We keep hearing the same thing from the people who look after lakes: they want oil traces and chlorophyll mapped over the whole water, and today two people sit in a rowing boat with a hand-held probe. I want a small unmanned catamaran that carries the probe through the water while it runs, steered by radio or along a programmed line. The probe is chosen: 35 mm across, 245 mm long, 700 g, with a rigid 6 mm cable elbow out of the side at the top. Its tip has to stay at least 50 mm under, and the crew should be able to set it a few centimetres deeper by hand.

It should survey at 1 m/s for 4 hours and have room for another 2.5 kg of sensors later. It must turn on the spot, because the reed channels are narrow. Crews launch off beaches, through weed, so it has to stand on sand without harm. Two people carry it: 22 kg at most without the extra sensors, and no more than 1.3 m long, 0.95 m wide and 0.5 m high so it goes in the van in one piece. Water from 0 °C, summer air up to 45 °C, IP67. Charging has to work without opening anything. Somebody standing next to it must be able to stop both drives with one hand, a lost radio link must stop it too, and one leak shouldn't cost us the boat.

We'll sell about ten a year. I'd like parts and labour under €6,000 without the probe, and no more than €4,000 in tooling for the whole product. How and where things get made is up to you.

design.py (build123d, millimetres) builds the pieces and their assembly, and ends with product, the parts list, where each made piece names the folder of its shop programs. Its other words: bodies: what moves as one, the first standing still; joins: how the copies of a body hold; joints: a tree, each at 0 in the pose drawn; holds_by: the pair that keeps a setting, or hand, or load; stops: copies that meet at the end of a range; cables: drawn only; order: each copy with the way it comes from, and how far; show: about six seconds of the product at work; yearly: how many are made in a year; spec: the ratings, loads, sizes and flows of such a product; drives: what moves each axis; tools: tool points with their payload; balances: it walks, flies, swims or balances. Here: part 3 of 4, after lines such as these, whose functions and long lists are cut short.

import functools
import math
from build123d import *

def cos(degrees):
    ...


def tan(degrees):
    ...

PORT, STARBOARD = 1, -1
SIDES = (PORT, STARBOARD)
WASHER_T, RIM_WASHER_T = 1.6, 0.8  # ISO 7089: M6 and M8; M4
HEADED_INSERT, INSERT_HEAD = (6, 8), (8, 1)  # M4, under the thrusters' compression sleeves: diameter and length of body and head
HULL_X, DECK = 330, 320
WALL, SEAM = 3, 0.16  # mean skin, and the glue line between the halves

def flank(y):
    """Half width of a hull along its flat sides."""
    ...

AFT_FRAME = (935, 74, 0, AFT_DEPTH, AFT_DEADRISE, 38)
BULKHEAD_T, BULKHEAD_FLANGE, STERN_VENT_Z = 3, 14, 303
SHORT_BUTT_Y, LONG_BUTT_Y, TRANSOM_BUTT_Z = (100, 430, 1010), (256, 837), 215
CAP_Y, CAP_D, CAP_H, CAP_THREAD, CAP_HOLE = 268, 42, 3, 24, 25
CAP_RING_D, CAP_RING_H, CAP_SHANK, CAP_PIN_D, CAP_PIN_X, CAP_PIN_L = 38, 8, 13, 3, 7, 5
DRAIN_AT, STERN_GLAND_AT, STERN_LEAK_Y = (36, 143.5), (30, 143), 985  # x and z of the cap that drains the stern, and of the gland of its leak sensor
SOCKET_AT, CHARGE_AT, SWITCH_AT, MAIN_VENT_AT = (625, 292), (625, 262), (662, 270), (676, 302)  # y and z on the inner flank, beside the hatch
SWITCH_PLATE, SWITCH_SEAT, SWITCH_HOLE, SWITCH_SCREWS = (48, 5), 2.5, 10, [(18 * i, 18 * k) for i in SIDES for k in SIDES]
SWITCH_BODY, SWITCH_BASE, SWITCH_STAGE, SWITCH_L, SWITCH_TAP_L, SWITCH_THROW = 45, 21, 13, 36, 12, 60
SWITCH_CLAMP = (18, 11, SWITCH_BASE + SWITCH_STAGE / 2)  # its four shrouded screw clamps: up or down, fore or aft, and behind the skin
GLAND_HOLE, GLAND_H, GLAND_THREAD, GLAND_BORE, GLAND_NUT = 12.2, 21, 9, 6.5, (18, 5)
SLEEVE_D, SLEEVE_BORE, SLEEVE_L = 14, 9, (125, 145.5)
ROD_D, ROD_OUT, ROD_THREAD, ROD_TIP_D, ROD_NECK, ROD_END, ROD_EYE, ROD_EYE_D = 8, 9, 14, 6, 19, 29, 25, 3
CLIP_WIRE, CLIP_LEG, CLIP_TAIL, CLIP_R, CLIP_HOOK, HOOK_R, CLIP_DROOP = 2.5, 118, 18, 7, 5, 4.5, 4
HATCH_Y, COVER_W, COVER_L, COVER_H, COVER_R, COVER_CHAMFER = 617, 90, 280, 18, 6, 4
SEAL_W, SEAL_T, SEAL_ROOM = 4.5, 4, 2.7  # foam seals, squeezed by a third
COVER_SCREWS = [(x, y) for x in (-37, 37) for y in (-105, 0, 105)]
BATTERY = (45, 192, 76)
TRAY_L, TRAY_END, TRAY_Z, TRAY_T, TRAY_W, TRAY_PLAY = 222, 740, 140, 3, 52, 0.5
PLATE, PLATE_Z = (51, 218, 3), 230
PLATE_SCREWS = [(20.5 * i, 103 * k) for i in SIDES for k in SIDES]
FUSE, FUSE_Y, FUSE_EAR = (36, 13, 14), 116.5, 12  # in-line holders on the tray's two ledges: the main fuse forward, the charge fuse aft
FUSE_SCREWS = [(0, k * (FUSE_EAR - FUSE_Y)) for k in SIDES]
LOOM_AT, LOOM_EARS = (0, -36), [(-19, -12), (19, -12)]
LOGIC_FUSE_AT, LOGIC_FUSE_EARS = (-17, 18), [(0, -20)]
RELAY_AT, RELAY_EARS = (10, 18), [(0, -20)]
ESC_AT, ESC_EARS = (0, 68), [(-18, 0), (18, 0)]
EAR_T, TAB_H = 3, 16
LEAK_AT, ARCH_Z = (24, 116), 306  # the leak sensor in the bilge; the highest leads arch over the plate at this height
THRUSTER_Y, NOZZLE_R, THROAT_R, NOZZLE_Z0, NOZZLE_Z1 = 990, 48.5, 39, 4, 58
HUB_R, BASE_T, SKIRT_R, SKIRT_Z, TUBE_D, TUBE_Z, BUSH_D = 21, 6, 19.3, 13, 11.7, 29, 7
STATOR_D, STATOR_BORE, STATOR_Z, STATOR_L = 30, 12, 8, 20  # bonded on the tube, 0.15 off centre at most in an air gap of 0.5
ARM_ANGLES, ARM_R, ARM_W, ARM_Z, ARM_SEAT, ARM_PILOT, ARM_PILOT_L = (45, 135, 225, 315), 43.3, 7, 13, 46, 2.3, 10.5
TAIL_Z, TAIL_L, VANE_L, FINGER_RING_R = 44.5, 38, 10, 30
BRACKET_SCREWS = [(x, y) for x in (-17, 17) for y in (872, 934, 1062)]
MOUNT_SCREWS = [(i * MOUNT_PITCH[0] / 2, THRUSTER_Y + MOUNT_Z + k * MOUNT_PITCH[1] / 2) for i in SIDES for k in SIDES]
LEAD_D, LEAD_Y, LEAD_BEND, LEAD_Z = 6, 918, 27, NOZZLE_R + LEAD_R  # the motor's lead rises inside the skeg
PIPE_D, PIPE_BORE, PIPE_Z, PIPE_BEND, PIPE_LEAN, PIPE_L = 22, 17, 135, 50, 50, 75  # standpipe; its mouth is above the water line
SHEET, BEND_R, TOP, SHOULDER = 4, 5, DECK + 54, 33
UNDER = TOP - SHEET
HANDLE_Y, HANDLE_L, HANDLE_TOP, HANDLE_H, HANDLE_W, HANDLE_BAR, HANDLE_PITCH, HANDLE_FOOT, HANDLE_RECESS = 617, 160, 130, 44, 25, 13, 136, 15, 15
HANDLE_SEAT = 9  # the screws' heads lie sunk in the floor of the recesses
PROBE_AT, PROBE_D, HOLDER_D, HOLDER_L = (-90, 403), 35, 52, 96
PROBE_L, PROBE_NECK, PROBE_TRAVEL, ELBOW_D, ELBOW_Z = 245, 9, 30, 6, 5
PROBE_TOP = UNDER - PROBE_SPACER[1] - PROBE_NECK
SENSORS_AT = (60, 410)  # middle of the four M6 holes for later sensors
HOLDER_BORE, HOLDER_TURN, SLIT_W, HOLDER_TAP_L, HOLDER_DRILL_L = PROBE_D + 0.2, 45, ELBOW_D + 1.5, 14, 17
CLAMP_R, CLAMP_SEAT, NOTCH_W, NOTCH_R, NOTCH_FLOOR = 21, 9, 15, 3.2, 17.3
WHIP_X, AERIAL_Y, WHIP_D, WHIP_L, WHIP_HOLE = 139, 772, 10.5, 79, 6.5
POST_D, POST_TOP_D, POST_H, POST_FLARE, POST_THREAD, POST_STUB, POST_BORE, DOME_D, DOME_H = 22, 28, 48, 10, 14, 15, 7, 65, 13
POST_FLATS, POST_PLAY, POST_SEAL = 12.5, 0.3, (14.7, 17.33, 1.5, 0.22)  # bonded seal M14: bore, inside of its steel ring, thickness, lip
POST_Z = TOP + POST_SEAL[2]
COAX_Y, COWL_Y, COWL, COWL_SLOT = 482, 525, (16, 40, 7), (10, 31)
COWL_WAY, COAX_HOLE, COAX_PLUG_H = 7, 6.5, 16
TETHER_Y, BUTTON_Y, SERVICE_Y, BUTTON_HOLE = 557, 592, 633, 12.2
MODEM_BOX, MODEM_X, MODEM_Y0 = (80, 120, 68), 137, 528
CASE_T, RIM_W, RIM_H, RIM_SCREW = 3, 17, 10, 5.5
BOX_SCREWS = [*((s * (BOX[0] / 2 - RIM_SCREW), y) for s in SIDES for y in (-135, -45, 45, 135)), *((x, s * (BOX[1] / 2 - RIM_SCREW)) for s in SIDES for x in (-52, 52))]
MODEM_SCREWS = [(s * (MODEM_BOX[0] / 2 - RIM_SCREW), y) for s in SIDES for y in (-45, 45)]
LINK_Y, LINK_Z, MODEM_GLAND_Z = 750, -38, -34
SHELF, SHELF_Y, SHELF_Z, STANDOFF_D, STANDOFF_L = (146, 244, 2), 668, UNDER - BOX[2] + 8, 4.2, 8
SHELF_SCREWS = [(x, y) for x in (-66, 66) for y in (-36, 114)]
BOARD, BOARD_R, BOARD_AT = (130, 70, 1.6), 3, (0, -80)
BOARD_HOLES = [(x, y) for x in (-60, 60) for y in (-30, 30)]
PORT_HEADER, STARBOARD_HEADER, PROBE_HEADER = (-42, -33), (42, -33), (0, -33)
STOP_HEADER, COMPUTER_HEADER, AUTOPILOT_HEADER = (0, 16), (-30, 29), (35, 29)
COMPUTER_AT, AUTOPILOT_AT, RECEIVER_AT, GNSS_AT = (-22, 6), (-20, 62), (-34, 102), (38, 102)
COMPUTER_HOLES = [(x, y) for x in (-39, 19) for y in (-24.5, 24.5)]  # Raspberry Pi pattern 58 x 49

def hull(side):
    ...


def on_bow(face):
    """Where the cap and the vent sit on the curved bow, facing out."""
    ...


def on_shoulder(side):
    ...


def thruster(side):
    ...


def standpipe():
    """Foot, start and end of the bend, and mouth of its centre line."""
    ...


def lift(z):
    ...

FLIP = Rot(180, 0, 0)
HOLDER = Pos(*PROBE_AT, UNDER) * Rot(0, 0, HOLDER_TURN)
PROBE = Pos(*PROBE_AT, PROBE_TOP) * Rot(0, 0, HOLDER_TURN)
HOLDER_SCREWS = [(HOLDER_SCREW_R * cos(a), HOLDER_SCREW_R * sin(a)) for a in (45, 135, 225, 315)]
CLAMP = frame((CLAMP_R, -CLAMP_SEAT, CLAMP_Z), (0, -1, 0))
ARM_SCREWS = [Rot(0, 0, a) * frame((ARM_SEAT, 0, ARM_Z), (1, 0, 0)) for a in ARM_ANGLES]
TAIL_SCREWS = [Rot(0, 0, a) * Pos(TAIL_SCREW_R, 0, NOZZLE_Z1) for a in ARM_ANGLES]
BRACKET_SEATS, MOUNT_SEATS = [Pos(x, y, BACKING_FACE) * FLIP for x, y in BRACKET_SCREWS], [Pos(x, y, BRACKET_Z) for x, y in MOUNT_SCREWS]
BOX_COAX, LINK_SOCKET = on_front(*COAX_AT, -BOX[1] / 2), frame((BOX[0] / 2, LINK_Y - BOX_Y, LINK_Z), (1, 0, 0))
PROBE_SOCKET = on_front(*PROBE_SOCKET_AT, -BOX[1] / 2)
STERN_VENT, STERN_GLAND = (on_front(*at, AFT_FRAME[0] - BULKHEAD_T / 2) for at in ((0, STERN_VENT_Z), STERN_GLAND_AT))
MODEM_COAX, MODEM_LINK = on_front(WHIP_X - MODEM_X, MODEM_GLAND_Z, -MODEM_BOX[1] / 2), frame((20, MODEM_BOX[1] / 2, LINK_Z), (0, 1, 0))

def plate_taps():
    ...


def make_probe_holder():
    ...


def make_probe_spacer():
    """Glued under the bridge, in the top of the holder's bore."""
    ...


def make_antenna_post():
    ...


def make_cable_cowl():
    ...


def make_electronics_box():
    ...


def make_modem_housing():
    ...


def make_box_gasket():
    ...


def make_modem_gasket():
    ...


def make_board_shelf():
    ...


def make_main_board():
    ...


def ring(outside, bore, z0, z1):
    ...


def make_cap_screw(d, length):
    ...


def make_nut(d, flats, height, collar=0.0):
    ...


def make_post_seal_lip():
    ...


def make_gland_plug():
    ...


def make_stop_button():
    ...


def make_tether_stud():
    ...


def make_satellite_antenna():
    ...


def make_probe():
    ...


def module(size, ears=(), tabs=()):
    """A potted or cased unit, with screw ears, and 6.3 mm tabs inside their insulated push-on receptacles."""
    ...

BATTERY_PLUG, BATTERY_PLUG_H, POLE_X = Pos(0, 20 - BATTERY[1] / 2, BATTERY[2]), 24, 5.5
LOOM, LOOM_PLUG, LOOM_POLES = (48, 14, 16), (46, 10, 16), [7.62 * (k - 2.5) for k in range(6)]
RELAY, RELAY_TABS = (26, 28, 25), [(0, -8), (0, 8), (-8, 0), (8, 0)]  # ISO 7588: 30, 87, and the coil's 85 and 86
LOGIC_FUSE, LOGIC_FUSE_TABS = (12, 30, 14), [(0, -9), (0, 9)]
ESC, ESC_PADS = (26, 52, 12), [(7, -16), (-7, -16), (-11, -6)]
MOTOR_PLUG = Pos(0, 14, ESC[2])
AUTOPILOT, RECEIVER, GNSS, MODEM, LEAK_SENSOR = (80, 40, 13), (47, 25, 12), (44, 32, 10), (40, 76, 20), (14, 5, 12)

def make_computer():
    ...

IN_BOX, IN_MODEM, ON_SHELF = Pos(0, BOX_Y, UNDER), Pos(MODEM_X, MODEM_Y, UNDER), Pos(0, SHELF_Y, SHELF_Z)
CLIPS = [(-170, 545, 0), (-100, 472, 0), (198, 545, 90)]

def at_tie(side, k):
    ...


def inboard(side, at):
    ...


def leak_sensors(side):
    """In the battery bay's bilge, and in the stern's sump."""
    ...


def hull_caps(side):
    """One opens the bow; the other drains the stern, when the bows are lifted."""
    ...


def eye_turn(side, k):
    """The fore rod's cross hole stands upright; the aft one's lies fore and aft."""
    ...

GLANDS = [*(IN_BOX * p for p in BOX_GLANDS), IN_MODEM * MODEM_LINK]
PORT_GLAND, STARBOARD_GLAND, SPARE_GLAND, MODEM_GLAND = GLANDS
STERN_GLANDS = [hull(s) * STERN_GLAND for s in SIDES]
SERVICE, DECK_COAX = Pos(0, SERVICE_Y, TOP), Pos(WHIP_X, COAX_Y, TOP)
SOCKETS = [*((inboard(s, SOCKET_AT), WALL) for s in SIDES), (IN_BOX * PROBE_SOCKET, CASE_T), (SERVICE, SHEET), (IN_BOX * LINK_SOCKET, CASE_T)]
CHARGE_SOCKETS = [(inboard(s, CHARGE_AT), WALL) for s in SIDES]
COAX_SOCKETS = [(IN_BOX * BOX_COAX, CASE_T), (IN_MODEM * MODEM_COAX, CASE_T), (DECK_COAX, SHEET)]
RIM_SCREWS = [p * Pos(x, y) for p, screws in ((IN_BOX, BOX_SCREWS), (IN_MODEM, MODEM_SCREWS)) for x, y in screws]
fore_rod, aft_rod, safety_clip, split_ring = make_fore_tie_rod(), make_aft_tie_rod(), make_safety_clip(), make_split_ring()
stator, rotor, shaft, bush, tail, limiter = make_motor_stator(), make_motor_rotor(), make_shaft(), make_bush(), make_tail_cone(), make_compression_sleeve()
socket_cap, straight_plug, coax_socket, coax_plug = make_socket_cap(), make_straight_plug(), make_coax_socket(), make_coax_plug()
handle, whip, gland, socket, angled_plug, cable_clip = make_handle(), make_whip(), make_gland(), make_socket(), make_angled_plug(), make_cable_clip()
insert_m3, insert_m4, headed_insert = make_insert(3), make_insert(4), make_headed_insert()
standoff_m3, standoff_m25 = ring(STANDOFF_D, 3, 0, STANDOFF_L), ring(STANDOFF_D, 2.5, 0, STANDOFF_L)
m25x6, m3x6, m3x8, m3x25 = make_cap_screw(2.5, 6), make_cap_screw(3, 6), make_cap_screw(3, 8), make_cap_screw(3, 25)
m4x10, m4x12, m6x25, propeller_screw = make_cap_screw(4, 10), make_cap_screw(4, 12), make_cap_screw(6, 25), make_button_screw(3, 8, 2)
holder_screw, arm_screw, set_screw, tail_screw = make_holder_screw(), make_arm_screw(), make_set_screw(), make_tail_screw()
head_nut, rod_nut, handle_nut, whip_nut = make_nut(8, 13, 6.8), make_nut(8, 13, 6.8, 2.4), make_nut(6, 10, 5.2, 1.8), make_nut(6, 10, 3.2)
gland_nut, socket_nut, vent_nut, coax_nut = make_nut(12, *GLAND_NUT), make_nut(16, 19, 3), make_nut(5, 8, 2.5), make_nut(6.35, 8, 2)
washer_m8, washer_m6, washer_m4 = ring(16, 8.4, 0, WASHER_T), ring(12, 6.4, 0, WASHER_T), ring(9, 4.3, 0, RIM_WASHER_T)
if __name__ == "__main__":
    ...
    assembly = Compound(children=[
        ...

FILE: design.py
        *[at_tie(s, 1) * eye_turn(s, 1) * lift(ROD_EYE) * Rot(90 + 90 * s, 0, 0) * Pos(0, (ROD_EYE_D - CLIP_WIRE) / 2) * safety_clip for s in SIDES],  # Safety clip
        *[on_shoulder(s) * handle for s in SIDES],  # Handle
        *[on_shoulder(s) * Pos(k * HANDLE_PITCH / 2, 0, HANDLE_SEAT + WASHER_T) * m6x25 for s in SIDES for k in SIDES],  # Handle screw
        *[on_shoulder(s) * Pos(k * HANDLE_PITCH / 2, 0, z) * washer_m6 for s in SIDES for z in (HANDLE_SEAT, -SHEET - WASHER_T) for k in SIDES],  # Handle washer
        *[on_shoulder(s) * Pos(k * HANDLE_PITCH / 2, 0, -SHEET - WASHER_T) * FLIP * handle_nut for s in SIDES for k in SIDES],  # Handle nut
        HOLDER * make_probe_holder(),  # Probe holder-1
        HOLDER * make_probe_spacer(),  # Probe spacer-1
        *[HOLDER * Pos(x, y, SHEET) * holder_screw for x, y in HOLDER_SCREWS],  # Holder screw
        HOLDER * CLAMP * make_cap_screw(4, 25),  # Clamp screw-1
        HOLDER * CLAMP * lift(-2 * CLAMP_SEAT) * FLIP * Rot(0, 0, 30) * make_nut(4, 7, 3.2, 1.8),  # Clamp nut-1
        PROBE * make_probe(),  # Probe-1
        Pos(WHIP_X, AERIAL_Y, TOP) * whip,  # Whip antenna-1
        Pos(-WHIP_X, AERIAL_Y, TOP) * whip,  # Control whip antenna-1
        *[Pos(s * WHIP_X, AERIAL_Y, UNDER) * FLIP * whip_nut for s in SIDES],  # Whip nut
        Pos(0, AERIAL_Y, POST_Z) * make_antenna_post(),  # Antenna post-1
        Pos(0, AERIAL_Y, TOP) * ring(POST_D, POST_SEAL[1], 0, POST_SEAL[2]),  # Post seal ring-1
        Pos(0, AERIAL_Y, TOP) * make_post_seal_lip(),  # Post seal lip-1
        Pos(0, AERIAL_Y, UNDER) * FLIP * make_nut(POST_THREAD, 21, 7),  # Post nut, thread lock-1
        Pos(0, AERIAL_Y, POST_Z + POST_H) * Rot(0, 0, 15) * make_satellite_antenna(),  # Satellite antenna-1
        *[p * coax_socket for p, _ in COAX_SOCKETS],  # Coax socket
        *[p * lift(-panel) * FLIP * coax_nut for p, panel in COAX_SOCKETS],  # Coax nut
        *[p * coax_plug for p, _ in COAX_SOCKETS],  # Coax plug
        Pos(-WHIP_X, COWL_Y, TOP) * make_cable_cowl(),  # Cable cowl-1
        Pos(0, TETHER_Y, TOP) * make_tether_stud(),  # Tether stud-1
        Pos(0, TETHER_Y, UNDER) * FLIP * make_nut(4, 7, 3.2),  # Tether nut-1
        Pos(0, BUTTON_Y, TOP) * make_stop_button(),  # Stop button-1
        Pos(0, BUTTON_Y, UNDER) * FLIP * make_nut(12, 14, 3),  # Button nut-1
        *[p * socket_cap for p in (*(inboard(s, CHARGE_AT) for s in SIDES), SERVICE)],  # Socket cap
        *[p * gland for p in (*GLANDS, *STERN_GLANDS)],  # Cable gland
        *[p * lift(-CASE_T) * FLIP * gland_nut for p in GLANDS],  # Gland nut
        *[p * lift(-BULKHEAD_T) * FLIP * gland_nut for p in STERN_GLANDS],  # Gland nut
        SPARE_GLAND * lift(GLAND_H) * make_gland_plug(),  # Gland plug-1
        *[p * socket for p, _ in SOCKETS],  # Socket
        *[p * socket for p, _ in CHARGE_SOCKETS],  # Charge socket
        *[p * lift(-panel) * FLIP * socket_nut for p, panel in (*SOCKETS, *CHARGE_SOCKETS)],  # Socket nut
        *[inboard(s, SOCKET_AT) * angled_plug for s in SIDES],  # Hull plug
        IN_BOX * PROBE_SOCKET * straight_plug,  # Probe plug-1
        IN_BOX * LINK_SOCKET * straight_plug,  # Link plug-1
        *[Pos(x, y, UNDER) * Rot(0, 0, turn) * cable_clip for x, y, turn in CLIPS],  # Cable clip
        IN_BOX * make_electronics_box(),  # Electronics box-1
        IN_BOX * lift(-SEAL_ROOM) * make_box_gasket(),  # Box gasket-1
        IN_MODEM * make_modem_housing(),  # Modem housing-1
        IN_MODEM * lift(-SEAL_ROOM) * make_modem_gasket(),  # Modem gasket-1
        *[p * insert_m4 for p in RIM_SCREWS],  # Rim insert
        *[p * lift(SHEET) * washer_m4 for p in RIM_SCREWS],  # Rim washer
        *[p * lift(SHEET + RIM_WASHER_T) * m4x12 for p in RIM_SCREWS],  # Rim screw
        IN_MODEM * lift(CASE_T - MODEM_BOX[2]) * module(MODEM),  # Telemetry modem-1
        ON_SHELF * make_board_shelf(),  # Board shelf-1
        *[ON_SHELF * Pos(x, y) * insert_m3 for x, y in SHELF_SCREWS],  # Shelf insert
        *[ON_SHELF * Pos(x, y, SHELF[2]) * m3x6 for x, y in SHELF_SCREWS],  # Shelf screw
        *[ON_SHELF * Pos(*BOARD_AT) * Pos(x, y) * standoff_m3 for x, y in BOARD_HOLES],  # Board standoff
        ON_SHELF * Pos(*BOARD_AT, STANDOFF_L) * make_main_board(),  # Main board-1
        *[ON_SHELF * Pos(*BOARD_AT, STANDOFF_L) * Pos(x, y, BOARD[2]) * m3x6 for x, y in BOARD_HOLES],  # Board screw
        *[ON_SHELF * Pos(*COMPUTER_AT) * Pos(x, y) * standoff_m25 for x, y in COMPUTER_HOLES],  # Computer standoff
        ON_SHELF * Pos(*COMPUTER_AT, STANDOFF_L) * make_computer(),  # Computer-1
        *[ON_SHELF * Pos(*COMPUTER_AT, STANDOFF_L) * Pos(x, y, 1.6) * m25x6 for x, y in COMPUTER_HOLES],  # Computer screw
        ON_SHELF * Pos(*AUTOPILOT_AT, SHELF[2]) * module(AUTOPILOT),  # Autopilot-1
        ON_SHELF * Pos(*RECEIVER_AT, SHELF[2]) * module(RECEIVER),  # Control receiver-1
        ON_SHELF * Pos(*GNSS_AT, SHELF[2]) * module(GNSS),  # Satellite receiver-1
    ])

# ---------------------------------------------------------------- product

X, Y, Z = Vector(1, 0, 0), Vector(0, 1, 0), Vector(0, 0, 1)
NAME = {PORT: "port", STARBOARD: "starboard"}
SCREW_OF = {PORT: "Left-hand propeller-1", STARBOARD: "Right-hand propeller-1"}
ORANGE, BLACK, STEEL = "#e2520f paint", "black plastic", "stainless steel"
CAM_SWITCH = "rotary cam switch 25 A, 24 V DC, 3 positions RUN-OFF-CHARGE, 1-pole, clamps for 4 mm2, plate 48 x 48, with shaft seal and panel gasket, IP67"


def copies(piece, count, first=1):
    return [f"{piece}-{first + k}" for k in range(count)]


def of(side, piece, count=1):
    """One hull's copies of a piece; the port hull has the first ones."""
    return copies(piece, count, 1 + count * (side == STARBOARD))


def one(side, piece):
    return of(side, piece)[0]


def shells(side):
    return [f"{NAME[side].capitalize()} hull {half} shell-1" for half in ("inner", "outer")]


def butt_straps(side):
    return [*of(side, "Short butt strap", len(SHORT_BUTT_Y) + 1), *of(side, "Long butt strap", len(LONG_BUTT_Y))]


def limiters(side):
    return of(side, "Compression sleeve", len(BRACKET_SEATS) + len(MOUNT_SEATS))


def tray_inserts(side):
    return of(side, "Tray insert", len(PLATE_SCREWS) + len(FUSE_SCREWS))


def z_of(place):
    return Plane(place).z_dir


def made(name, material, finish, **more):
    return {name: {"folder": name.lower().replace(" ", "_").replace("-", "_"), "material": material, "finish": finish, **more}}


def bought(name, sold_as, material, finish, grams, *threads, **more):
    return {name: {"bought": sold_as, "material": material, "finish": finish, "grams": grams, **({"threads": list(threads)} if threads else {}), **more}}


def standard(sold_as, *names, finish=STEEL):
    return {name: {"bought": sold_as, "finish": finish} for name in names}


def thread(male, d, pitch, z0, z1, at=(0, 0)):
    return {"male": male, "d": d, "pitch": pitch, "from": [*at, z0], "to": [*at, z1]}


def rod_threads(k):
    return [thread(True, ROD_D, 1.25, ROD_NECK - 1, ROD_NECK - ROD_THREAD), thread(True, ROD_D, 1.25, -SLEEVE_L[k] - ROD_OUT, 2 - SLEEVE_L[k])]


def put(names, way=None, travel=30, **more):
    return {"put": [names] if isinstance(names, str) else names, **({"from": way, "travel": travel} if way is not None else {}), **more}


def group(name, *steps):
    return {"group": name, "steps": list(steps)}


def panel_fitting(fitting, nut, place):
    return [put(fitting, z_of(place)), put(nut, -z_of(place), 20)]


def hull_joins(s):
    inner, outer = shells(s)
    lining = ("Stem strap", "Keel strap", "Fore bulkhead", "Battery tray", "Backing pad", "Aft bulkhead", "Fore sleeve", "Aft sleeve", "Hatch frame")
    inserts = (("Hatch insert", COVER_SCREWS, "Hatch frame"), ("Tray insert", PLATE_SCREWS + FUSE_SCREWS, "Battery tray"), ("Backing insert", BRACKET_SCREWS, "Backing pad"),
               ("Nozzle insert", MOUNT_SCREWS, "Nozzle"), ("Tail insert", TAIL_SCREWS, "Nozzle"), ("Base insert", SIDES, "Stator base"))
    return [
        [inner, outer, "glue"],  # methacrylate adhesive; the seam is faired and painted over
        *([one(s, part), shell, "glue"] for part in lining for shell in (inner, outer)),
        *([one(s, a), one(s, b), "glue"] for a, b in (("Bow foam", "Fore bulkhead"), ("Stern foam", "Aft bulkhead"), ("Aft bulkhead", "Backing pad"), ("Sleeve ring", "Fore sleeve"),
                                                     ("Hatch gasket", "Hatch frame"), ("Motor stator", "Stator base"), ("Motor rotor", "Rotor bell"), ("Potting", "Penetrator"))),
        *([sensor, one(s, host), "glue"] for sensor, host in zip(of(s, "Leak sensor", 2), ("Battery tray", "Backing pad"))),
        *([boss, host, "glue"] for piece, shell in (("Inner doubler", inner), ("Outer doubler", outer))
          for boss, sleeve in zip(of(s, piece, 2), ("Fore sleeve", "Aft sleeve")) for host in (shell, one(s, sleeve))),
        *([sleeve, one(s, "Thruster bracket"), "glue"] for sleeve in limiters(s)),
        *([nut, inner, "glue"] for nut in of(s, "Cap ring", 2)),
        [one(s, "Membrane vent"), one(s, "Aft bulkhead"), "snap"],
        *([strap, shell, "glue"] for strap in butt_straps(s) for shell in (inner, outer)),
        # Knurled inserts are melted into their holes with a hot tip
        *([part, one(s, host), "press"] for piece, holes, host in inserts for part in of(s, piece, len(holes))),
        *([bush, one(s, "Stator base"), "press"] for bush in of(s, "Shaft bush", 2)),
        [one(s, "Rotor shaft"), one(s, "Rotor bell"), "press"],
        [one(s, "Battery plug"), one(s, "Battery"), "press"],  # its sprung contacts hold it, and a hand pulls it
        [one(s, "Motor plug"), one(s, "Speed controller"), "press"],  # likewise
        [one(s, "Loom plug"), one(s, "Loom socket"), "press"],  # likewise
        [one(s, "Battery strap"), one(s, "Battery"), "tie"],  # drawn tight and closed by hook and loop
        *([block, one(s, "Drive plate"), "glue"] for block in of(s, "Hold-down foam", 2)),
        *([pad, "Bridge-1", "glue"] for pad in of(s, "Leg pad", 2)),
        [one(s, "Split ring"), one(s, "Fore tie rod"), "linked"],
        [one(s, "Safety clip"), one(s, "Aft tie rod"), "snap"],  # its sprung leg is hooked shut behind the rod, like a safety pin
    ]


def hull_order(s):
    name, (inner, outer), out, tie = NAME[s], shells(s), s * X, z_of(at_tie(s, 0))
    vents, vent_nuts, bushes, sensors = of(s, "Hull vent", 2), of(s, "Vent nut", 2), of(s, "Shaft bush", 2), of(s, "Leak sensor", 2)
    fittings = ((one(s, "Socket"), one(s, "Socket nut")), (one(s, "Charge socket"), f"Socket nut-{len(SOCKETS) + 1 + SIDES.index(s)}"), (vents[1], vent_nuts[1]))
    units = [one(s, p) for p in ("Loom socket", "Logic fuse holder", "Motor relay", "Speed controller")]
    caps, gland = [z_of(place) for place in hull_caps(s)], len(GLANDS) + 1 + SIDES.index(s)
    return [
        group(f"{name} rotor", put(one(s, "Rotor bell")), put(one(s, "Rotor shaft"), -Y), put(one(s, "Motor rotor"), -Y, 60)),
        group(f"{name} nozzle", put(one(s, "Nozzle")), put(of(s, "Nozzle insert", 4), Z), put(of(s, "Tail insert", 4), Y)),
        group(f"{name} bracket", put(one(s, "Thruster bracket")), put(limiters(s)[:len(BRACKET_SEATS)], -Z, 110), put(limiters(s)[len(BRACKET_SEATS):], Z)),
        group(f"{name} thruster", put(one(s, "Stator base")), put(of(s, "Base insert", 2), -Y), put(bushes[0], -Y), put(bushes[1], Y), put(one(s, "Motor stator"), Y),
              put(f"@{name} rotor", Y, 60), put(one(s, "Shaft collar"), -Y), put(one(s, "Collar screw, thread lock"), Z),
              put(f"@{name} nozzle", Y, 60), *(put(screw, z_of(thruster(s) * place)) for screw, place in zip(of(s, "Arm screw", 4), ARM_SCREWS)),
              put(one(s, "Weed guard"), -Y), put(one(s, "Nose cone"), -Y), put(of(s, "Nose screw, thread lock", 2), -Y, 50), put(f"@{name} bracket", Z), put(of(s, "Mount screw, thread lock", 4), Z)),
        group(f"{name} tray", put(one(s, "Battery tray")), put(tray_inserts(s), Z), put(sensors[0], Y),
              put([one(s, "Fuse holder"), one(s, "Charge fuse holder")], Z), put(of(s, "Ledge screw", 2), Z, 40)),
        group(f"{name} backing pad", put(one(s, "Backing pad")), put(of(s, "Backing insert", len(BRACKET_SCREWS)), -Z), put(sensors[1], Z), put(one(s, "Aft bulkhead"), Z, 120),
              put(one(s, "Membrane vent"), -Y), *panel_fitting(f"Cable gland-{gland}", f"Gland nut-{gland}", STERN_GLAND)),
        group(f"{name} penetrator", put(one(s, "Penetrator")), put(one(s, "Potting"), in_place="poured"), *(put(seal, Z) for seal in of(s, "Penetrator O-ring", 2))),
        group(f"{name} hatch frame", put(one(s, "Hatch frame")), put(of(s, "Hatch insert", 6), Z)),
        group(f"{name} pack", put(one(s, "Battery")), put(one(s, "Battery strap"), in_place="tied")),
        group(f"{name} drive plate", put(one(s, "Drive plate")), put(units, Z), put(of(s, "Unit screw, thread lock", len(plate_taps())), Z, 45), put(of(s, "Hold-down foam", 2), -Z)),
        # A pin of the drilling jig centres each doubler on its hole while the adhesive cures
        group(f"{name} outer shell", put(outer), put(of(s, "Outer doubler", 2), tie), *panel_fitting(vents[0], vent_nuts[0], on_bow(s))),
        group(f"{name} hull", put(inner), put(of(s, "Inner doubler", 2), -tie), *(put(nut, -way) for nut, way in zip(of(s, "Cap ring", 2), caps)),
              *(step for pair in fittings for step in panel_fitting(*pair, at_tie(s, 0))),
              put(one(s, "Main switch"), -tie), put(one(s, "Switch gasket"), tie), put(one(s, "Switch plate"), tie), put(of(s, "Switch screw", len(SWITCH_SCREWS)), tie, 40),
              *(put(part, out, 100) for part in (one(s, "Stem strap"), one(s, "Keel strap"), one(s, "Fore bulkhead"), f"@{name} tray", f"@{name} backing pad")),
              put(butt_straps(s), out, 100), put([one(s, "Bow foam"), one(s, "Stern foam")], out, 100), put(f"@{name} outer shell", out, 100),
              put([one(s, "Fore sleeve"), one(s, "Aft sleeve")], tie, 160), put(one(s, "Sleeve ring"), -tie), put(f"@{name} hatch frame", Z),
              *(put(part, way) for piece in ("Cap gasket", "Cap") for part, way in zip(of(s, piece, 2), caps)), put(one(s, "Socket cap"), tie),
              put(f"@{name} penetrator", -Z), put(f"@{name} thruster", -Z), put(of(s, "Bracket screw, thread lock", len(BRACKET_SCREWS)), -Z, 110),
              put(SCREW_OF[s], Y, 60), put(of(s, "Hub screw, thread lock", 2), Y), put(one(s, "Tail cone"), Y), put(of(s, "Tail screw, thread lock", 4), Y),
              put(f"@{name} pack", Z, 220), put(f"@{name} drive plate", Z, 140), put(of(s, "Plate screw", len(PLATE_SCREWS)), Z, 110),
              put([one(s, "Motor plug"), one(s, "Loom plug")], Z, 100), put(one(s, "Battery plug"), Z, 130),
              put(one(s, "Hatch gasket"), Z), put(one(s, "Hatch cover"), Z), put(of(s, "Hatch screw", 6), Z)),
        *(group(f"{name} {rod.lower()}", put(one(s, rod)), put(nut, -tie), put(washer, tie, 200))
          for rod, nut, washer in zip(("Fore tie rod", "Aft tie rod"), of(s, "Head nut, thread lock", 2), of(s, "Head washer", 2))),
    ]


def mounting_order(s):
    name, tie, shoulder, washers = NAME[s], z_of(at_tie(s, 0)), z_of(on_shoulder(s)), of(s, "Handle washer", 4)
    return [
        put(one(s, "Handle"), shoulder), put(washers[:2], shoulder, 50), put(of(s, "Handle screw", 2), shoulder, 70), put(washers[2:], -shoulder), put(of(s, "Handle nut", 2), -shoulder),
        put(of(s, "Leg pad", 2), -tie), put(f"@{name} hull", -tie, 80), put(f"@{name} fore tie rod", -tie, 200), put(f"@{name} aft tie rod", -tie, 200),
        put([one(s, "Rod washer"), one(s, "Slide washer")], tie), put(of(s, "Rod nut", 2), tie), put(one(s, "Split ring"), in_place="threaded"),
        put(one(s, "Safety clip"), Plane(at_tie(s, 1) * eye_turn(s, 1)).x_dir, 25), put(one(s, "Hull plug"), tie, 20),
    ]


def lead(d, *points, finish="black rubber"):
    """points: place and heading, and the body if it isn't the boat. A sharp turn gets a middle point, which makes it a round bend."""
    way = [[body[0] if body else "boat", Vector(at), Vector(heading).normalized()] for at, heading, *body in points]
    rounded = way[:1]
    for (_, a, out), (body, b, into) in zip(way, way[1:]):
        turn = out.get_angle(into)
        if turn > 55:
            reach = (b - a).length / cos(turn / 4) ** 2
            rounded.append([body, (a + b) / 2 + (out - into) * reach / 8, (6 * (b - a) - (out + into) * reach).normalized()])
        rounded.append([body, b, into])
    return {"d": d, "finish": finish, "through": rounded}


def through(place, *heights, way=1):
    """Points on a gland's axis; way 1 leads out of it."""
    return [((place * lift(z)).position, way * z_of(place)) for z in heights]


def dressed(d, *corners, finish="black rubber"):
    """A lead laid along corners (x, y, z), each rounded to three diameters or to a radius of its own, (x, y, z, radius)."""
    points = [Vector(*tuple(corner)[:3]) for corner in corners]
    ways = [(b - a).normalized() for a, b in zip(points, points[1:])]
    way = [(points[0], ways[0])]
    for corner, point, before, after in zip(corners[1:], points[1:], ways, ways[1:]):
        back = (*corner, 3 * d + 0.5)[3] * tan(before.get_angle(after) / 2)
        way += [(point - before * back, before), (point + after * back, after)]
    return lead(d, *way, (points[-1], ways[-1]), finish=finish)


def hull_cables(s):
    """The drive plate's own leads stay within its outline. The hull's loom lies beside the way of pack and plate, and reaches them only by plugs."""
    def laid(d, *corners, **more):
        return dressed(d, *((s * HULL_X + x, *rest) for x, *rest in corners), **more)

    def terminal(at, size, x, y, height=TAB_H):
        return at[0] + x, HATCH_Y + at[1] + y, PLATE_Z + PLATE[2] + size[2] + height

    def over(start, end, z):
        """Up or down from one point to the height z, across, and on to the other."""
        return start, (*start[:2], z), (*end[:2], z), end

    def from_socket(pole, end, z):
        """From a clamp in the loom socket's aft face, up and over onto a terminal."""
        x, y, height = terminal(LOOM_AT, LOOM, pole, LOOM[1] / 2, -LOOM[2] / 2)
        return (x, y, height), *over((x, y + bend, height), end, z)

    def onto_plug(pole, z):
        x, y, top = terminal(LOOM_AT, LOOM, pole, 0, LOOM_PLUG[2])
        return (x, y, z), (x, y, top)

    def onto_pack(k, z):
        y = HATCH_Y + BATTERY_PLUG.position.Y
        return (k * POLE_X, y, z), (k * POLE_X, y, TRAY_Z + BATTERY[2] - 8)

    def tail(at, depth, y=0, z=0):
        return -s * (flank(at[0] + y) - depth), at[0] + y, at[1] + z

    bend, red, fuse_z, fore, aft = 13, "red rubber", PLATE_Z + FUSE[2] / 2, HATCH_Y - FUSE_Y, HATCH_Y + FUSE_Y
    fuse_end, fuse_lane, under_switch = s * FUSE[0] / 2, s * (FUSE[0] / 2 + bend + 1), SWITCH_AT[1] - SWITCH_BODY / 2 - bend
    logic_pole, throttle_pole, minus_pole, coil_pole, run_pole, return_pole = LOOM_POLES
    relay, logic = [terminal(RELAY_AT, RELAY, *p) for p in RELAY_TABS], [terminal(LOGIC_FUSE_AT, LOGIC_FUSE, *p) for p in LOGIC_FUSE_TABS]
    plus, minus, throttle = (terminal(ESC_AT, ESC, x, y, 0) for x, y in ESC_PADS)
    up, along, depth = SWITCH_CLAMP
    run, common, charging = (tail(SWITCH_AT, WALL + depth, k * along, i * up) for k, i in ((-1, 1), (-1, -1), (1, -1)))
    inlet, inlet_lane = [tail(CHARGE_AT, 17.5, y) for y in (-2, 2)], tail(CHARGE_AT, 27.5)[0]
    socket = tail(SOCKET_AT, 19), tail(SOCKET_AT, 29)
    bay, stern = ((place * lift(LEAK_SENSOR[2])).position - hull(s).position for place in leak_sensors(s))
    (gland_x, gland_z), bilge_x, bilge_z, riser_y = STERN_GLAND_AT, -s * 57, 152, SOCKET_AT[0] - 20
    leak_way = (bilge_x, riser_y, bilge_z), (bilge_x, riser_y, SOCKET_AT[1]), (socket[1][0], riser_y, SOCKET_AT[1]), *reversed(socket)
    plug = terminal(ESC_AT, ESC, 0, MOTOR_PLUG.position.Y, 11)
    _, start, knee, mouth = standpipe()
    return [
        # The hull's loom
        laid(4, *reversed(onto_pack(1, fuse_z + 17)), (s * 44, fore + 20, fuse_z + 14), (s * 44, fore, fuse_z), (fuse_end, fore, fuse_z), finish=red),  # pack plus to the 20 A fuse
        laid(4, (-fuse_end, fore, fuse_z), (-fuse_lane, fore, fuse_z), (-fuse_lane, common[1] - 20, under_switch), (*common[:2], under_switch), common, finish=red),  # fuse to the main switch
        laid(4, run, (*run[:2], ARCH_Z), (run[0], HATCH_Y + LOOM_AT[1], ARCH_Z), *onto_plug(run_pole, ARCH_Z), finish=red),  # RUN to the loom plug
        laid(4, *reversed(onto_pack(-1, 279)), *onto_plug(minus_pole, 279)),  # pack minus to the loom plug
        laid(3, *over(charging, (charging[0], aft, fuse_z), fuse_z)[:3], (-fuse_end, aft, fuse_z), finish=red),  # CHARGE to the 10 A fuse
        laid(3, (fuse_end, aft, fuse_z), (fuse_lane, aft, fuse_z), (fuse_lane, aft + 20, fuse_z), (inlet_lane, aft + 20, 222), (inlet_lane, inlet[1][1], 222),
             (inlet_lane, *inlet[1][1:]), inlet[1], finish=red),  # 10 A fuse to the charge socket
        laid(3, inlet[0], (inlet_lane, *inlet[0][1:]), (inlet_lane, 570, CHARGE_AT[1]), *onto_pack(-1, CHARGE_AT[1])),  # charge socket's minus
        laid(2, *socket, *onto_plug(logic_pole, SOCKET_AT[1]), finish=red),  # logic rail to the hull socket
        *(laid(2, *socket, *onto_plug(pole, SOCKET_AT[1])) for pole in (minus_pole, throttle_pole, coil_pole, return_pole)),  # its minus, the throttle pulse and the relay's coil
        laid(3, bay, (bay.X, bay.Y + 2, bilge_z), (bilge_x, bay.Y + 2, bilge_z), *leak_way),  # the two leak sensors, in parallel
        laid(3, stern, (0, stern.Y, gland_z), (gland_x, stern.Y - 25, gland_z), (gland_x, AFT_FRAME[0] - 35, gland_z), (bilge_x, 800, bilge_z), *leak_way),
        laid(LEAD_D, plug, (0, plug[1], ARCH_Z), (0, 770, ARCH_Z), mouth + (mouth - knee), (*(start + Z * PIPE_BEND * tan(PIPE_LEAN / 2)), PIPE_BEND),
             (0, LEAD_Y, LEAD_Z, LEAD_BEND), (0, THRUSTER_Y + STATOR_Z, LEAD_Z)),  # three cores to the stator
        # On the drive plate
        laid(4, *from_socket(run_pole, relay[0], relay[0][2] + bend), finish=red),  # RUN to the relay
        laid(4, *over(relay[1], plus, relay[1][2] + bend), finish=red),  # relay to the controller
        laid(4, *from_socket(minus_pole, minus, 267)),  # minus to the controller
        laid(2, *over(relay[0], logic[1], relay[0][2] + 11), finish=red),  # RUN to the 2 A fuse
        laid(2, *from_socket(logic_pole, logic[0], logic[0][2] + 7), finish=red),  # 2 A fuse to the loom socket
        *(laid(2, *from_socket(pole, tab, tab[2] + 7)) for pole, tab in zip((coil_pole, return_pole), relay[2:])),  # relay's coil
        laid(2, *from_socket(throttle_pole, throttle, 256)),  # throttle pulse
    ]


def to_plug(s):
    end = (inboard(s, SOCKET_AT) * Pos(29, 0, 21.5)).position
    return [(end + Vector(-s * 18, -44, 30), (s * 0.9, 1, -0.3)), (end + Vector(0, -17, 20), (s * 0.2, 1, -0.4)), (end, -Z)]


def on_board(x, y):
    return (ON_SHELF * Pos(*BOARD_AT, STANDOFF_L) * Pos(x, y, BOARD[2])).position


def on_module(at, size, x=0, y=0):
    return (ON_SHELF * Pos(at[0] + x, at[1] + y, SHELF[2] + size[2])).position


def jumper(a, b, rise=16):
    """A plugged lead of several cores, between two sockets that face up."""
    way = Vector(b.X - a.X, b.Y - a.Y, 0)
    return lead(3, (a, Z), (Vector((a.X + b.X) / 2, (a.Y + b.Y) / 2, max(a.Z, b.Z) + rise), way), (b, -Z))


def on_computer(x, y, z):
    return (ON_SHELF * Pos(*COMPUTER_AT, STANDOFF_L) * Pos(x, y, z)).position


def nozzle_flow(s):
    """Lake water, drawn in behind the weed guard and driven out between the vanes; the pressure is the thrust over the ring round the hub."""
    inlet, outlet = ((thruster(s) * Pos(0, (HUB_R + THROAT_R) / 2, z)).position for z in (ARM_Z, TAIL_Z - 1))
    return {"of": "water", "bar": 0.12, "in": inlet, "out": outlet, "bore": THROAT_R - HUB_R - 3}


HEADER, USB, ETHERNET = on_computer(-10, 24.5, 9.6), on_computer(42.5, 18, 12), on_computer(42.5, -18, 8)
INSIDE = -GLAND_THREAD - 1
MODEM_TOP = (IN_MODEM * lift(CASE_T - MODEM_BOX[2] + MODEM[2])).position
COAX_Z, COAX_TAIL = TOP + 1.7, -12
BOX_INSERTS = [*copies("Rim insert", len(BOX_SCREWS)), *copies("Shelf insert", len(SHELF_SCREWS))]
MODEM_INSERTS = copies("Rim insert", len(MODEM_SCREWS), len(BOX_SCREWS) + 1)

product = {
    "name": "Catamaran survey boat (unmanned surface drone)",
    "yearly": 10,
    "balances": True,
    "pieces": {
        **made("Bridge", "aluminium 5052-H32", "aluminium"),
        **{k: v for side in ("Port", "Starboard") for half in ("outer", "inner") for k, v in made(f"{side} hull {half} shell", "ASA", ORANGE).items()},
        **made("Stem strap", "PA12", "light grey plastic"),
        **made("Keel strap", "PA12", "light grey plastic"),
        **made("Fore bulkhead", "PA12", "light grey plastic"),
        **made("Aft bulkhead", "PA12", "light grey plastic"),
        **made("Short butt strap", "ASA", "white plastic"),
        **made("Long butt strap", "ASA", "white plastic"),
        **made("Bow foam", "foam", "#d9d4b8 plastic"),
        **made("Stern foam", "foam", "#d9d4b8 plastic"),
        **made("Fore sleeve", "aluminium 6061-T6", "aluminium"),
        **made("Aft sleeve", "aluminium 6061-T6", "aluminium"),
        **made("Inner doubler", "PA12", "light grey plastic"),
        **made("Outer doubler", "PA12", "light grey plastic"),
        **made("Sleeve ring", "PA12", BLACK),
        **made("Cap", "acetal (POM)", BLACK, threads=[thread(True, CAP_THREAD, 1.5, -3, -CAP_SHANK)]),
        **made("Cap gasket", "rubber EPDM", "black rubber"),
        **made("Cap ring", "ASA", "white plastic", threads=[thread(False, CAP_THREAD, 1.5, 0, -CAP_RING_H)]),
        **made("Hatch frame", "PA12", BLACK),
        **made("Hatch gasket", "foam", "black rubber"),
        **made("Hatch cover", "acetal (POM)", BLACK),
        **made("Battery tray", "PA12", "light grey plastic"),
        **made("Drive plate", "aluminium 5052-H32", "aluminium"),
        **made("Hold-down foam", "foam", "black rubber"),
        **made("Backing pad", "PA12", "light grey plastic"),
        **made("Penetrator", "stainless steel 316", STEEL),
        **made("Thruster bracket", "PA12", BLACK),
        **made("Compression sleeve", "stainless steel 316", STEEL),
        **made("Nozzle", "PA12", BLACK),
        **made("Tail cone", "PA12", BLACK),
        **made("Stator base", "PA12", BLACK),
        **made("Rotor bell", "stainless steel 316", STEEL),
        **made("Shaft collar", "stainless steel 316", STEEL),
        **made("Left-hand propeller", "PA12", "dark grey plastic"),
        **made("Right-hand propeller", "PA12", "dark grey plastic"),
        **made("Weed guard", "PA12", BLACK),
        **made("Nose cone", "PA12", BLACK),
        **made("Leg pad", "rubber EPDM", "black rubber"),
        **made("Fore tie rod", "stainless steel 316", STEEL, threads=rod_threads(0)),
        **made("Aft tie rod", "stainless steel 316", STEEL, threads=rod_threads(1)),
        **made("Safety clip", "stainless spring steel 301", STEEL, flexible=True),
        **made("Handle", "PA12", "#e0302a plastic"),
        **made("Probe holder", "acetal (POM)", BLACK, threads=[thread(False, 4, 0.7, 0, -HOLDER_TAP_L, at) for at in HOLDER_SCREWS]),
        **made("Probe spacer", "PA12", BLACK),
        **made("Antenna post", "aluminium 6061-T6", "black paint"),
        **made("Cable cowl", "PA12", BLACK),
        **made("Electronics box", "PA12", "#d8d8d4 paint"),
        **made("Box gasket", "foam", "black rubber"),
        **made("Modem housing", "PA12", "black paint"),
        **made("Modem gasket", "foam", "black rubber"),
        **made("Board shelf", "aluminium 5052-H32", "aluminium"),
        **made("Main board", "FR4", "green"),
        **bought("Battery", "lithium-ion battery pack 4S4P in a hard case, 14.8 V 16 Ah, 237 Wh, with protection board, thermistor and XT90 socket", "lithium-ion", "#27467c plastic", 1350),
        **bought("Battery plug", "XT90 plug, keyed, 60 A", "pa6", "yellow plastic", 9),
        **bought("Battery strap", "hook-and-loop carrying strap 20 x 400 with a sewn handle", "fabric", "black fabric", 8),
        **bought("Leak sensor", "bilge leak sensor, two electrodes, 5 V", "pa6", "blue plastic", 3),
        **bought("Main switch", CAM_SWITCH, "pa6", BLACK, 75, *(thread(False, 4, 0.7, 0, -SWITCH_TAP_L, at) for at in SWITCH_SCREWS)),
        **bought("Switch plate", CAM_SWITCH, "pa6", BLACK, 17),
        **bought("Switch gasket", CAM_SWITCH, "rubber EPDM", "black rubber", 4),
        **bought("Fuse holder", "sealed in-line blade fuse holder 32 V 30 A, with cap, screw ear and 12 AWG leads, with 20 A fuse", "pvc", BLACK, 16),
        **bought("Charge fuse holder", "sealed in-line blade fuse holder 32 V 20 A, with cap, screw ear and 16 AWG leads, with 10 A fuse", "pvc", "red plastic", 14),
        **bought("Logic fuse holder", "blade fuse holder 58 V with 2 A fuse", "pa6", "dark grey plastic", 9),
        **bought("Loom socket", "pluggable terminal block, socket with screw foot, 6 poles, pitch 7.62, keyed, 4 mm2, 32 A", "pa6", "green plastic", 24),
        **bought("Loom plug", "pluggable terminal block, plug, 6 poles, pitch 7.62, keyed, 4 mm2, 32 A", "pa6", "green plastic", 22),
        **bought("Motor plug", "MT60 plug, three poles, keyed, 30 A", "pa6", "yellow plastic", 5),
        **bought("Potting", "two-part polyurethane potting resin for underwater cables", "polyurethane resin", "black rubber", 0.7),
        **bought("Motor relay", "sealed relay 50 A, coil 12 to 18 V with diode", "pa6", "dark grey plastic", 38),
        **bought("Speed controller", "brushless speed controller 7 to 26 V 40 A, reversible, sensorless, PWM input, with motor current limit set to 17 A, stall and temperature cut-out, MT60 motor socket", "aluminium", "#2d62b8 paint", 42),
        **bought("Motor stator", "frameless brushless outrunner motor 3020, 300 KV, 14.8 V 300 W, potted to run flooded", "steel", "#2f6b45 paint", 78),
        **bought("Motor rotor", "frameless brushless outrunner motor 3020, 300 KV, 14.8 V 300 W, potted to run flooded", "steel", "black paint", 46),
        **bought("Shaft bush", "flanged plain bush 5 x 7 x 5, flange 11, plastic, underwater grade", "filled pps with solid lubricant", "dark grey plastic", 0.22),
        **bought("Probe", "water-quality probe 35 x 245, elbow outlet, fluorometers for oil and chlorophyll with wiper, RS-485, 9 to 18 V 2 W, IP68", "stainless steel 316", "polished stainless steel", 700),
        **bought("Whip antenna", "whip antenna 868 MHz, stud mount M6, with coaxial lead, IP67", "tpu", "#1c1a38 plastic", 18, thread(True, 6, 1, 0, -12)),
        **bought("Control whip antenna", "whip antenna 2.4 GHz, stud mount M6, with coaxial lead, IP67", "tpu", "#1c1a38 plastic", 18, thread(True, 6, 1, 0, -12)),
        **bought("Satellite antenna", "active GNSS antenna 65, stud mount M12 x 1 with O-ring, IP67", "asa", "#26292c plastic", 60, thread(True, 12, 1, 0, -10)),
        **bought("Coax socket", "SMA bulkhead socket with O-ring and pigtail, IP67", "brass, nickel plated", "nickel", 5, thread(True, 6.35, 0.706, 0, -8), thread(True, 6.35, 0.706, 7, 2)),
        **bought("Coax plug", "SMA cable plug with sealing boot, IP67", "tpu", "#241c3c plastic", 4, thread(False, 6.35, 0.706, 2, 7)),
        **bought("Coax nut", "panel nut 1/4-36 UNS", "brass, nickel plated", "nickel", 0.4, thread(False, 6.35, 0.706, 0, 2)),
        **bought("Tether stud", "lanyard stud M4, sealed", "stainless steel 316", "blackened steel", 5, thread(True, 4, 0.7, 0, -10)),
        **bought("Stop button", "latching stop push button 12 mm with boot, normally closed, 24 V 2 A, IP67", "pa6", BLACK, 9, thread(True, 12, 0.75, 0, -12)),
        **bought("Button nut", "panel nut M12 x 0.75", "brass, nickel plated", "nickel", 1.5, thread(False, 12, 0.75, 0, 3)),
        **bought("Cable gland", "dome cable gland with seal, long thread M12, for 3 to 6.5 mm cable, IP68", "pa6", BLACK, 4.1, thread(True, 12, 1.5, 0, -GLAND_THREAD)),
        **bought("Gland plug", "sealing plug for an unused M12 gland", "pa6", BLACK, 0.6),
        **bought("Gland nut", "locknut M12 x 1.5, nylon", "pa6", BLACK, 1, thread(False, 12, 1.5, 0, 5)),
        **bought("Socket", "circular connector M12 A, 8 pins, panel, front mount, 30 V, 2 A, IP67", "brass, nickel plated", "dark grey paint", 21, thread(True, 16, 1.5, 0, -15), thread(False, 12, 1, 4, -5)),
        **bought("Charge socket", "circular power connector M12 T, 4 pins, panel, front mount, 63 V, 12 A, IP67", "brass, nickel plated", "dark grey paint", 21, thread(True, 16, 1.5, 0, -15), thread(False, 12, 1, 4, -5)),
        **bought("Socket nut", "panel nut M16 x 1.5", "brass, nickel plated", "nickel", 2.8, thread(False, 16, 1.5, 0, 3)),
        **bought("Socket cap", "sealing cap M12 with lanyard, IP67", "pa6", BLACK, 7, thread(True, 12, 1, 4, -4.5)),
        **bought("Hull plug", "moulded cable plug M12 A, 8 pins, elbow, 30 V, 2 A", "tpu", BLACK, 20, thread(True, 12, 1, 4, -4.5)),
        **bought("Probe plug", "moulded cable plug M12 A, 8 pins, straight, 30 V, 2 A", "tpu", "#1c1a30 plastic", 14, thread(True, 12, 1, 4, -4.5)),
        **bought("Link plug", "moulded cable plug M12 A, 8 pins, straight, screened, for USB, 30 V, 2 A", "tpu", BLACK, 14, thread(True, 12, 1, 4, -4.5)),
        **bought("Membrane vent", "snap-in membrane vent plug with seal, for a 5 mm hole, IP68", "pa6", BLACK, 0.3),
        **bought("Hull vent", "screw-in membrane vent plug M5 x 0.5 with O-ring, for walls to 6 mm, IP68", "pa6", BLACK, 0.4, thread(True, 5, 0.5, 0, -9)),
        **bought("Vent nut", "locknut M5 x 0.5, nylon", "pa6", BLACK, 0.1, thread(False, 5, 0.5, 0, 2.5)),
        **bought("Post seal ring", "bonded seal M14, 14.7 x 22 x 1.5, nitrile, 400 bar", "stainless steel 316", STEEL, 1.7),
        **bought("Post seal lip", "bonded seal M14, 14.7 x 22 x 1.5, nitrile, 400 bar", "rubber NBR", "black rubber", 0.12),
        **bought("Cable clip", "cable clip 18 x 18 on acrylic foam tape", "pa6", BLACK, 1.5),
        **bought("Split ring", "split key ring 22, stainless", "stainless steel 304", STEEL, 1),
        **bought("Computer", "single-board computer 85 x 56, 5 V 4 W, logging", "FR4", "#1f7a3c plastic", 46),
        **bought("Autopilot", "autopilot with inertial sensors and compass, 5 V 2 W", "abs", "dark grey plastic", 40),
        **bought("Control receiver", "radio control receiver 2.4 GHz with failsafe, 5 V, external antenna", "abs", BLACK, 14),
        **bought("Satellite receiver", "GNSS receiver, 5 V 0.5 W, external antenna", "abs", "#b8362c plastic", 18),
        **bought("Telemetry modem", "telemetry modem 868 MHz, USB, 5 V 2 W, external antenna", "aluminium", "aluminium", 75),
        **bought("Slide washer", "large washer ISO7093 M8, 24 x 2, stainless A4", "stainless steel 316", STEEL, 6.2),
        **bought("Tail screw, thread lock", "button head screw with collar ISO7380-2 M3x8, stainless A4", "stainless steel 316", STEEL, 0.7, thread(True, 3, 0.5, 0, -8)),
        **{k: v for name in ("Backing insert", "Nozzle insert")
           for k, v in bought(name, "headed heat-set insert M4 x 8, head 8 x 1, knurl 6.4 for a hole of 6", "brass", "brass", 1.2, thread(False, 4, 0.7, 0, -HEADED_INSERT[1])).items()},
        # Screws, nuts, washers and the pin that serves as a shaft are A4 stainless; the rod nuts are blackened
        **standard("INSERT M4x6", "Hatch insert", "Rim insert", finish="brass"),
        **standard("INSERT M3x4", "Tray insert", "Base insert", "Tail insert", "Shelf insert", finish="brass"),
        **standard("ISO4762 M2.5x6", "Computer screw"),
        **standard("ISO4762 M3x6", "Unit screw, thread lock", "Shelf screw", "Board screw"),
        **standard("ISO4762 M3x8", "Plate screw", "Ledge screw"),
        **standard("ISO4762 M3x25", "Nose screw, thread lock"),
        **standard("ISO4762 M4x10", "Hatch screw"),
        **standard("ISO4762 M4x12", "Rim screw"),
        **standard("ISO4762 M4x25", "Clamp screw"),
        **standard("ISO4762 M6x25", "Handle screw"),
        **standard("ISO7380 M3x8", "Hub screw, thread lock"),
        **standard("ISO7380 M4x12", "Bracket screw, thread lock", "Mount screw, thread lock"),
        **standard("ISO7380 M4x16", "Switch screw"),
        **standard("ISO10642 M4x16", "Holder screw"),
        **standard("ISO4026 M3x4", "Collar screw, thread lock"),
        **standard("TAPPING 2.9x9.5", "Arm screw"),
        **standard("ISO2338 5x50", "Rotor shaft"),
        **standard("ISO4032 M8", "Head nut, thread lock"),
        **standard("ISO7040 M8", "Rod nut", finish="blackened steel"),
        **standard("ISO7040 M6", "Handle nut"),
        **standard("ISO10511 M4", "Clamp nut"),
        **standard("ISO4035 M6", "Whip nut"),
        **standard("ISO4032 M4", "Tether nut"),
        **standard("ISO4035 M14x1.5", "Post nut, thread lock"),
        **standard("ISO7089 M8", "Rod washer", "Head washer"),
        **standard("ISO7089 M6", "Handle washer"),
        **standard("ISO7089 M4", "Rim washer"),
        **standard("ORING 12.5x2", "Penetrator O-ring", finish="black rubber"),
        **standard("STANDOFF M3x8", "Board standoff"),
        **standard("STANDOFF M2.5x8", "Computer standoff"),
    },
    "bodies": {
        "boat": ["Bridge-1"],
        **{f"{NAME[s]} rotor": [SCREW_OF[s], *(one(s, p) for p in ("Motor rotor", "Rotor bell", "Rotor shaft", "Shaft collar", "Collar screw, thread lock")), *of(s, "Hub screw, thread lock", 2)] for s in SIDES},
        "probe": ["Probe-1"],
    },
    "joins": [
        *(join for s in SIDES for join in hull_joins(s)),
        *([insert, "Electronics box-1", "press"] for insert in BOX_INSERTS),  # melted in
        *([insert, "Modem housing-1", "press"] for insert in MODEM_INSERTS),  # melted in
        *([standoff, "Board shelf-1", "press"] for standoff in (*copies("Board standoff", 4), *copies("Computer standoff", 4))),  # self-clinching, with a head and a groove
        *([unit, "Board shelf-1", "glue"] for unit in ("Autopilot-1", "Control receiver-1", "Satellite receiver-1")),  # on damping foam tape, which peels off for a change
        ["Telemetry modem-1", "Modem housing-1", "glue"],  # on the same tape
        *([clip, "Bridge-1", "glue"] for clip in copies("Cable clip", len(CLIPS))),
        ["Cable cowl-1", "Bridge-1", "glue"],
        ["Probe spacer-1", "Bridge-1", "glue"],
        ["Membrane vent-3", "Electronics box-1", "snap"],
        ["Membrane vent-4", "Modem housing-1", "snap"],
        ["Gland plug-1", "Cable gland-3", "press"],  # the dome nut squeezes the seal onto it
        ["Box gasket-1", "Electronics box-1", "glue"],
        ["Modem gasket-1", "Modem housing-1", "glue"],
    ],
    "joints": [
        *({"name": f"{NAME[s]} propeller", "type": "hinge", "on": "boat", "moves": f"{NAME[s]} rotor", "at": thruster(s).position, "axis": Y} for s in SIDES),
        {"name": "probe depth", "type": "slide", "on": "boat", "moves": "probe", "at": [*PROBE_AT, PROBE_TOP], "axis": -Z, "range": [0, PROBE_TRAVEL],
         "holds_by": ["Probe holder-1", "Probe-1"]},
    ],
    "stops": [{"joint": "probe depth", "at": 0, "between": ["Probe-1", "Probe spacer-1"]}, {"joint": "probe depth", "at": PROBE_TRAVEL, "between": ["Probe-1", "Clamp screw-1"]}],
    # Direct drive at 3300 rpm: about 39 N of thrust a side, 11 A in the winding at rated torque and 17 A at peak; estimated
    "drives": [{"joint": f"{NAME[s]} propeller", "by": [one(s, "Motor stator"), one(s, "Motor rotor")], "rated": 0.35, "peak": 0.5, "speed": 3300 * 6, "brake": False} for s in SIDES],
    "tools": [{"on": "Bridge-1", "at": [*SENSORS_AT, UNDER], "payload_kg": 2.5}],
    # Each hull: battery 14.8 V, XT90 plug, 20 A fuse beside it, main switch of 25 A. At OFF nothing beyond the switch is live, and nothing ahead of it is bare.
    # To change a pack: switch off, pull the pack's plug, then the loom's and the motor's, and lay them aside; the drive plate then lifts out with no lead across its edges.
    # Motor rail, from RUN: loom plug, relay, speed controller (on 12 AWG), MT60 plug, three-core lead through standpipe, penetrator and skeg to the stator.
    # The controller holds the winding to its peak of 17 A, and stops a stalled propeller. With the logic rail that is 18.2 A; the fuse opens by 27 A, under the 30 A of the weakest plug.
    # Logic rail, from RUN, 14.8 V 1.2 A: its own 2 A fuse, then the hull's eight-core lead to the main board, where diodes join the two hulls; it returns to the loom plug's minus.
    # Charging, from CHARGE, 16.8 V 8 A on 16 AWG: 10 A fuse and the capped socket, which is dead at RUN and OFF. The pack stays in the hull, and its protection board balances it.
    # 5 V 2 A from the main board's converter: computer, autopilot, both receivers and, over USB, the modem. The probe takes the logic rail and RS-485.
    # Each hull lead also carries the relay's coil, the throttle pulse from the autopilot and the line of the leak sensors in battery bay and stern.
    # The main board measures each pack ahead of its diode, and the autopilot turns for home on the weaker one.
    # Stop circuit: the stop button feeds both relay coils through a resettable fuse, and the board's watchdog grounds them only while the autopilot's heartbeat comes.
    # The motors are sensorless and have no brake or encoder. Control is on 2.4 GHz (starboard whip) and telemetry on 868 MHz (port whip).
    # Leads are threaded through their glands before their inner plugs are crimped on. With its outside plugs pulled, each box comes off the bridge by itself.
    # Inside the electronics box each lead from the bridge has a spare loop, so that the box can be let down; the plugs at the boards and units are left undrawn
    "cables": [
        *(cable for s in SIDES for cable in hull_cables(s)),
        lead(5, (on_board(*PORT_HEADER) + 3 * Z, -Y), *through(PORT_GLAND, INSIDE, GLAND_H), ((-54, 468, 343), (0.3, -0.7, 1)), ((-32, 464, 361), (1, 0.3, 0.1)), ((15, 484, 360), (1, 0.1, -0.1)),
             ((100, 482, 345), (1, -0.2, -0.15)), ((160, 472, 346), (1, 0.3, 0.15)), ((198, 530, 363), Y), ((198, 553, 363), (0.05, 1, -0.05)), *to_plug(PORT)),

        lead(5, (on_board(*STARBOARD_HEADER) + 3 * Z, -Y), ((59, 537.5, 334), (1, 0, 0.2)), *through(STARBOARD_GLAND, INSIDE, GLAND_H), ((53, 463, 322), (-1, 0, -0.7)), ((0, 476, 297), (-1, 0.3, -0.2)), ((-72, 515, 291), (-1, 0.5, 0)),
             ((-104, 535, 316), (-0.1, 0.1, 1)), ((-107, 540, 340), (-0.1, 0.1, 1)), ((-135, 545, 363), -X), ((-180, 545, 363), -X), *to_plug(STARBOARD)),
        lead(4, *(((PROBE * Pos(HOLDER_D / 2 + r, 0, ELBOW_Z)).position, X + Y, "probe") for r in (0, 4)), ((-30, 434, 336), (1, 0.3, -0.1)),
             *through(IN_BOX * PROBE_SOCKET, 46, way=-1)),
        lead(3, *through(IN_BOX * PROBE_SOCKET, -19, way=-1), (on_board(*PROBE_HEADER) + 3 * Z, Y)),
        lead(3, (on_module(RECEIVER_AT, RECEIVER, -18, 0), Z), ((-60, 745, 354), (-0.1, -1, 0)), ((-58, 640, 354), -Y), ((-35, 570, 351), (0.2, -1, 0)), *through(IN_BOX * BOX_COAX, COAX_TAIL)),
        lead(3, *through(IN_BOX * BOX_COAX, COAX_PLUG_H), ((-52, 473, 354), (-1, -0.1, 0.3)),
             ((-90, 472, 363), -X), ((-112, 472, 363), -X), ((-WHIP_X, 500, 363), (0, 1, 0.25)), ((-WHIP_X, COWL_Y, UNDER + 2), (0, 1, 0.35)), ((-WHIP_X, COWL_Y + 22, COAX_Z), Y),
             ((-WHIP_X, AERIAL_Y - 5.5, COAX_Z), Y)),
        lead(3, (MODEM_TOP + Vector(2, -22, 0), (0, -0.6, 1)), *through(IN_MODEM * MODEM_COAX, COAX_TAIL)),
        lead(3, *through(IN_MODEM * MODEM_COAX, COAX_PLUG_H), *through(DECK_COAX, COAX_TAIL)),
        lead(3, *through(DECK_COAX, COAX_PLUG_H), ((WHIP_X, COAX_Y + 20, TOP + 30), Y),
             ((WHIP_X, COAX_Y + 48, TOP + 12), (0, 1, -0.8)), ((WHIP_X, COAX_Y + 85, COAX_Z), Y), ((WHIP_X, AERIAL_Y - 5.5, COAX_Z), Y)),
        lead(4, (USB, X), *through(IN_BOX * LINK_SOCKET, -19)),
        lead(4, *through(IN_BOX * LINK_SOCKET, 46), ((MODEM_GLAND.position.X, LINK_Y - 16, MODEM_GLAND.position.Z), -Y), *through(MODEM_GLAND, GLAND_H, INSIDE, way=-1), (MODEM_TOP + Vector(15, 20, 0), (-0.2, -1, -0.9))),
        lead(2.5, ((0, AERIAL_Y, POST_Z + POST_H - 10), -Z), ((0, AERIAL_Y, POST_Z - POST_STUB), -Z), ((10, 764, 350), (1, -1, 0.2)), ((50, 728, 353), X), ((70, 748, 347), Y), ((62, 772, 343), (-0.6, 1, -0.2)),
             (on_module(GNSS_AT, GNSS, 14, 10), -Z)),
        lead(1.5, ((0, TETHER_Y, TOP + 16), (0, 0.3, 1)), ((0, TETHER_Y + 26, TOP + 28), Y), ((0, SERVICE_Y - 2, TOP + 21), (0, 1, -0.35))),
        lead(3, ((0, BUTTON_Y, TOP - 22), -Z), ((13, 587, 338), (1, -0.4, 0)), ((48, 576, 343), X), ((63, 590, 344), Y), ((48, 604, 343), -X), ((14, 604, 341), -X), (on_board(*STOP_HEADER), -Z)),
        lead(3, ((0, SERVICE_Y, TOP - 19), -Z), ((14, SERVICE_Y, 341), X), ((62, 628, 340), X), ((76, 642, 337), Y), (ETHERNET + 42 * X, -X), (ETHERNET, -X)),
        jumper(on_board(*COMPUTER_HEADER), HEADER - 15 * X),
        lead(3, (on_board(*AUTOPILOT_HEADER), Z), ((35, 640, 354), Y), ((25, 700, 354), (-0.3, 1, 0)), (on_module(AUTOPILOT_AT, AUTOPILOT, 34, -6), -Z)),
        jumper(HEADER + 15 * X, on_module(AUTOPILOT_AT, AUTOPILOT, 8, 2)),
        jumper(on_module(RECEIVER_AT, RECEIVER, 8), on_module(AUTOPILOT_AT, AUTOPILOT, -15, 6)),
        jumper(on_module(GNSS_AT, GNSS, -4, -6), on_module(AUTOPILOT_AT, AUTOPILOT, 24, 12), 15),
    ],
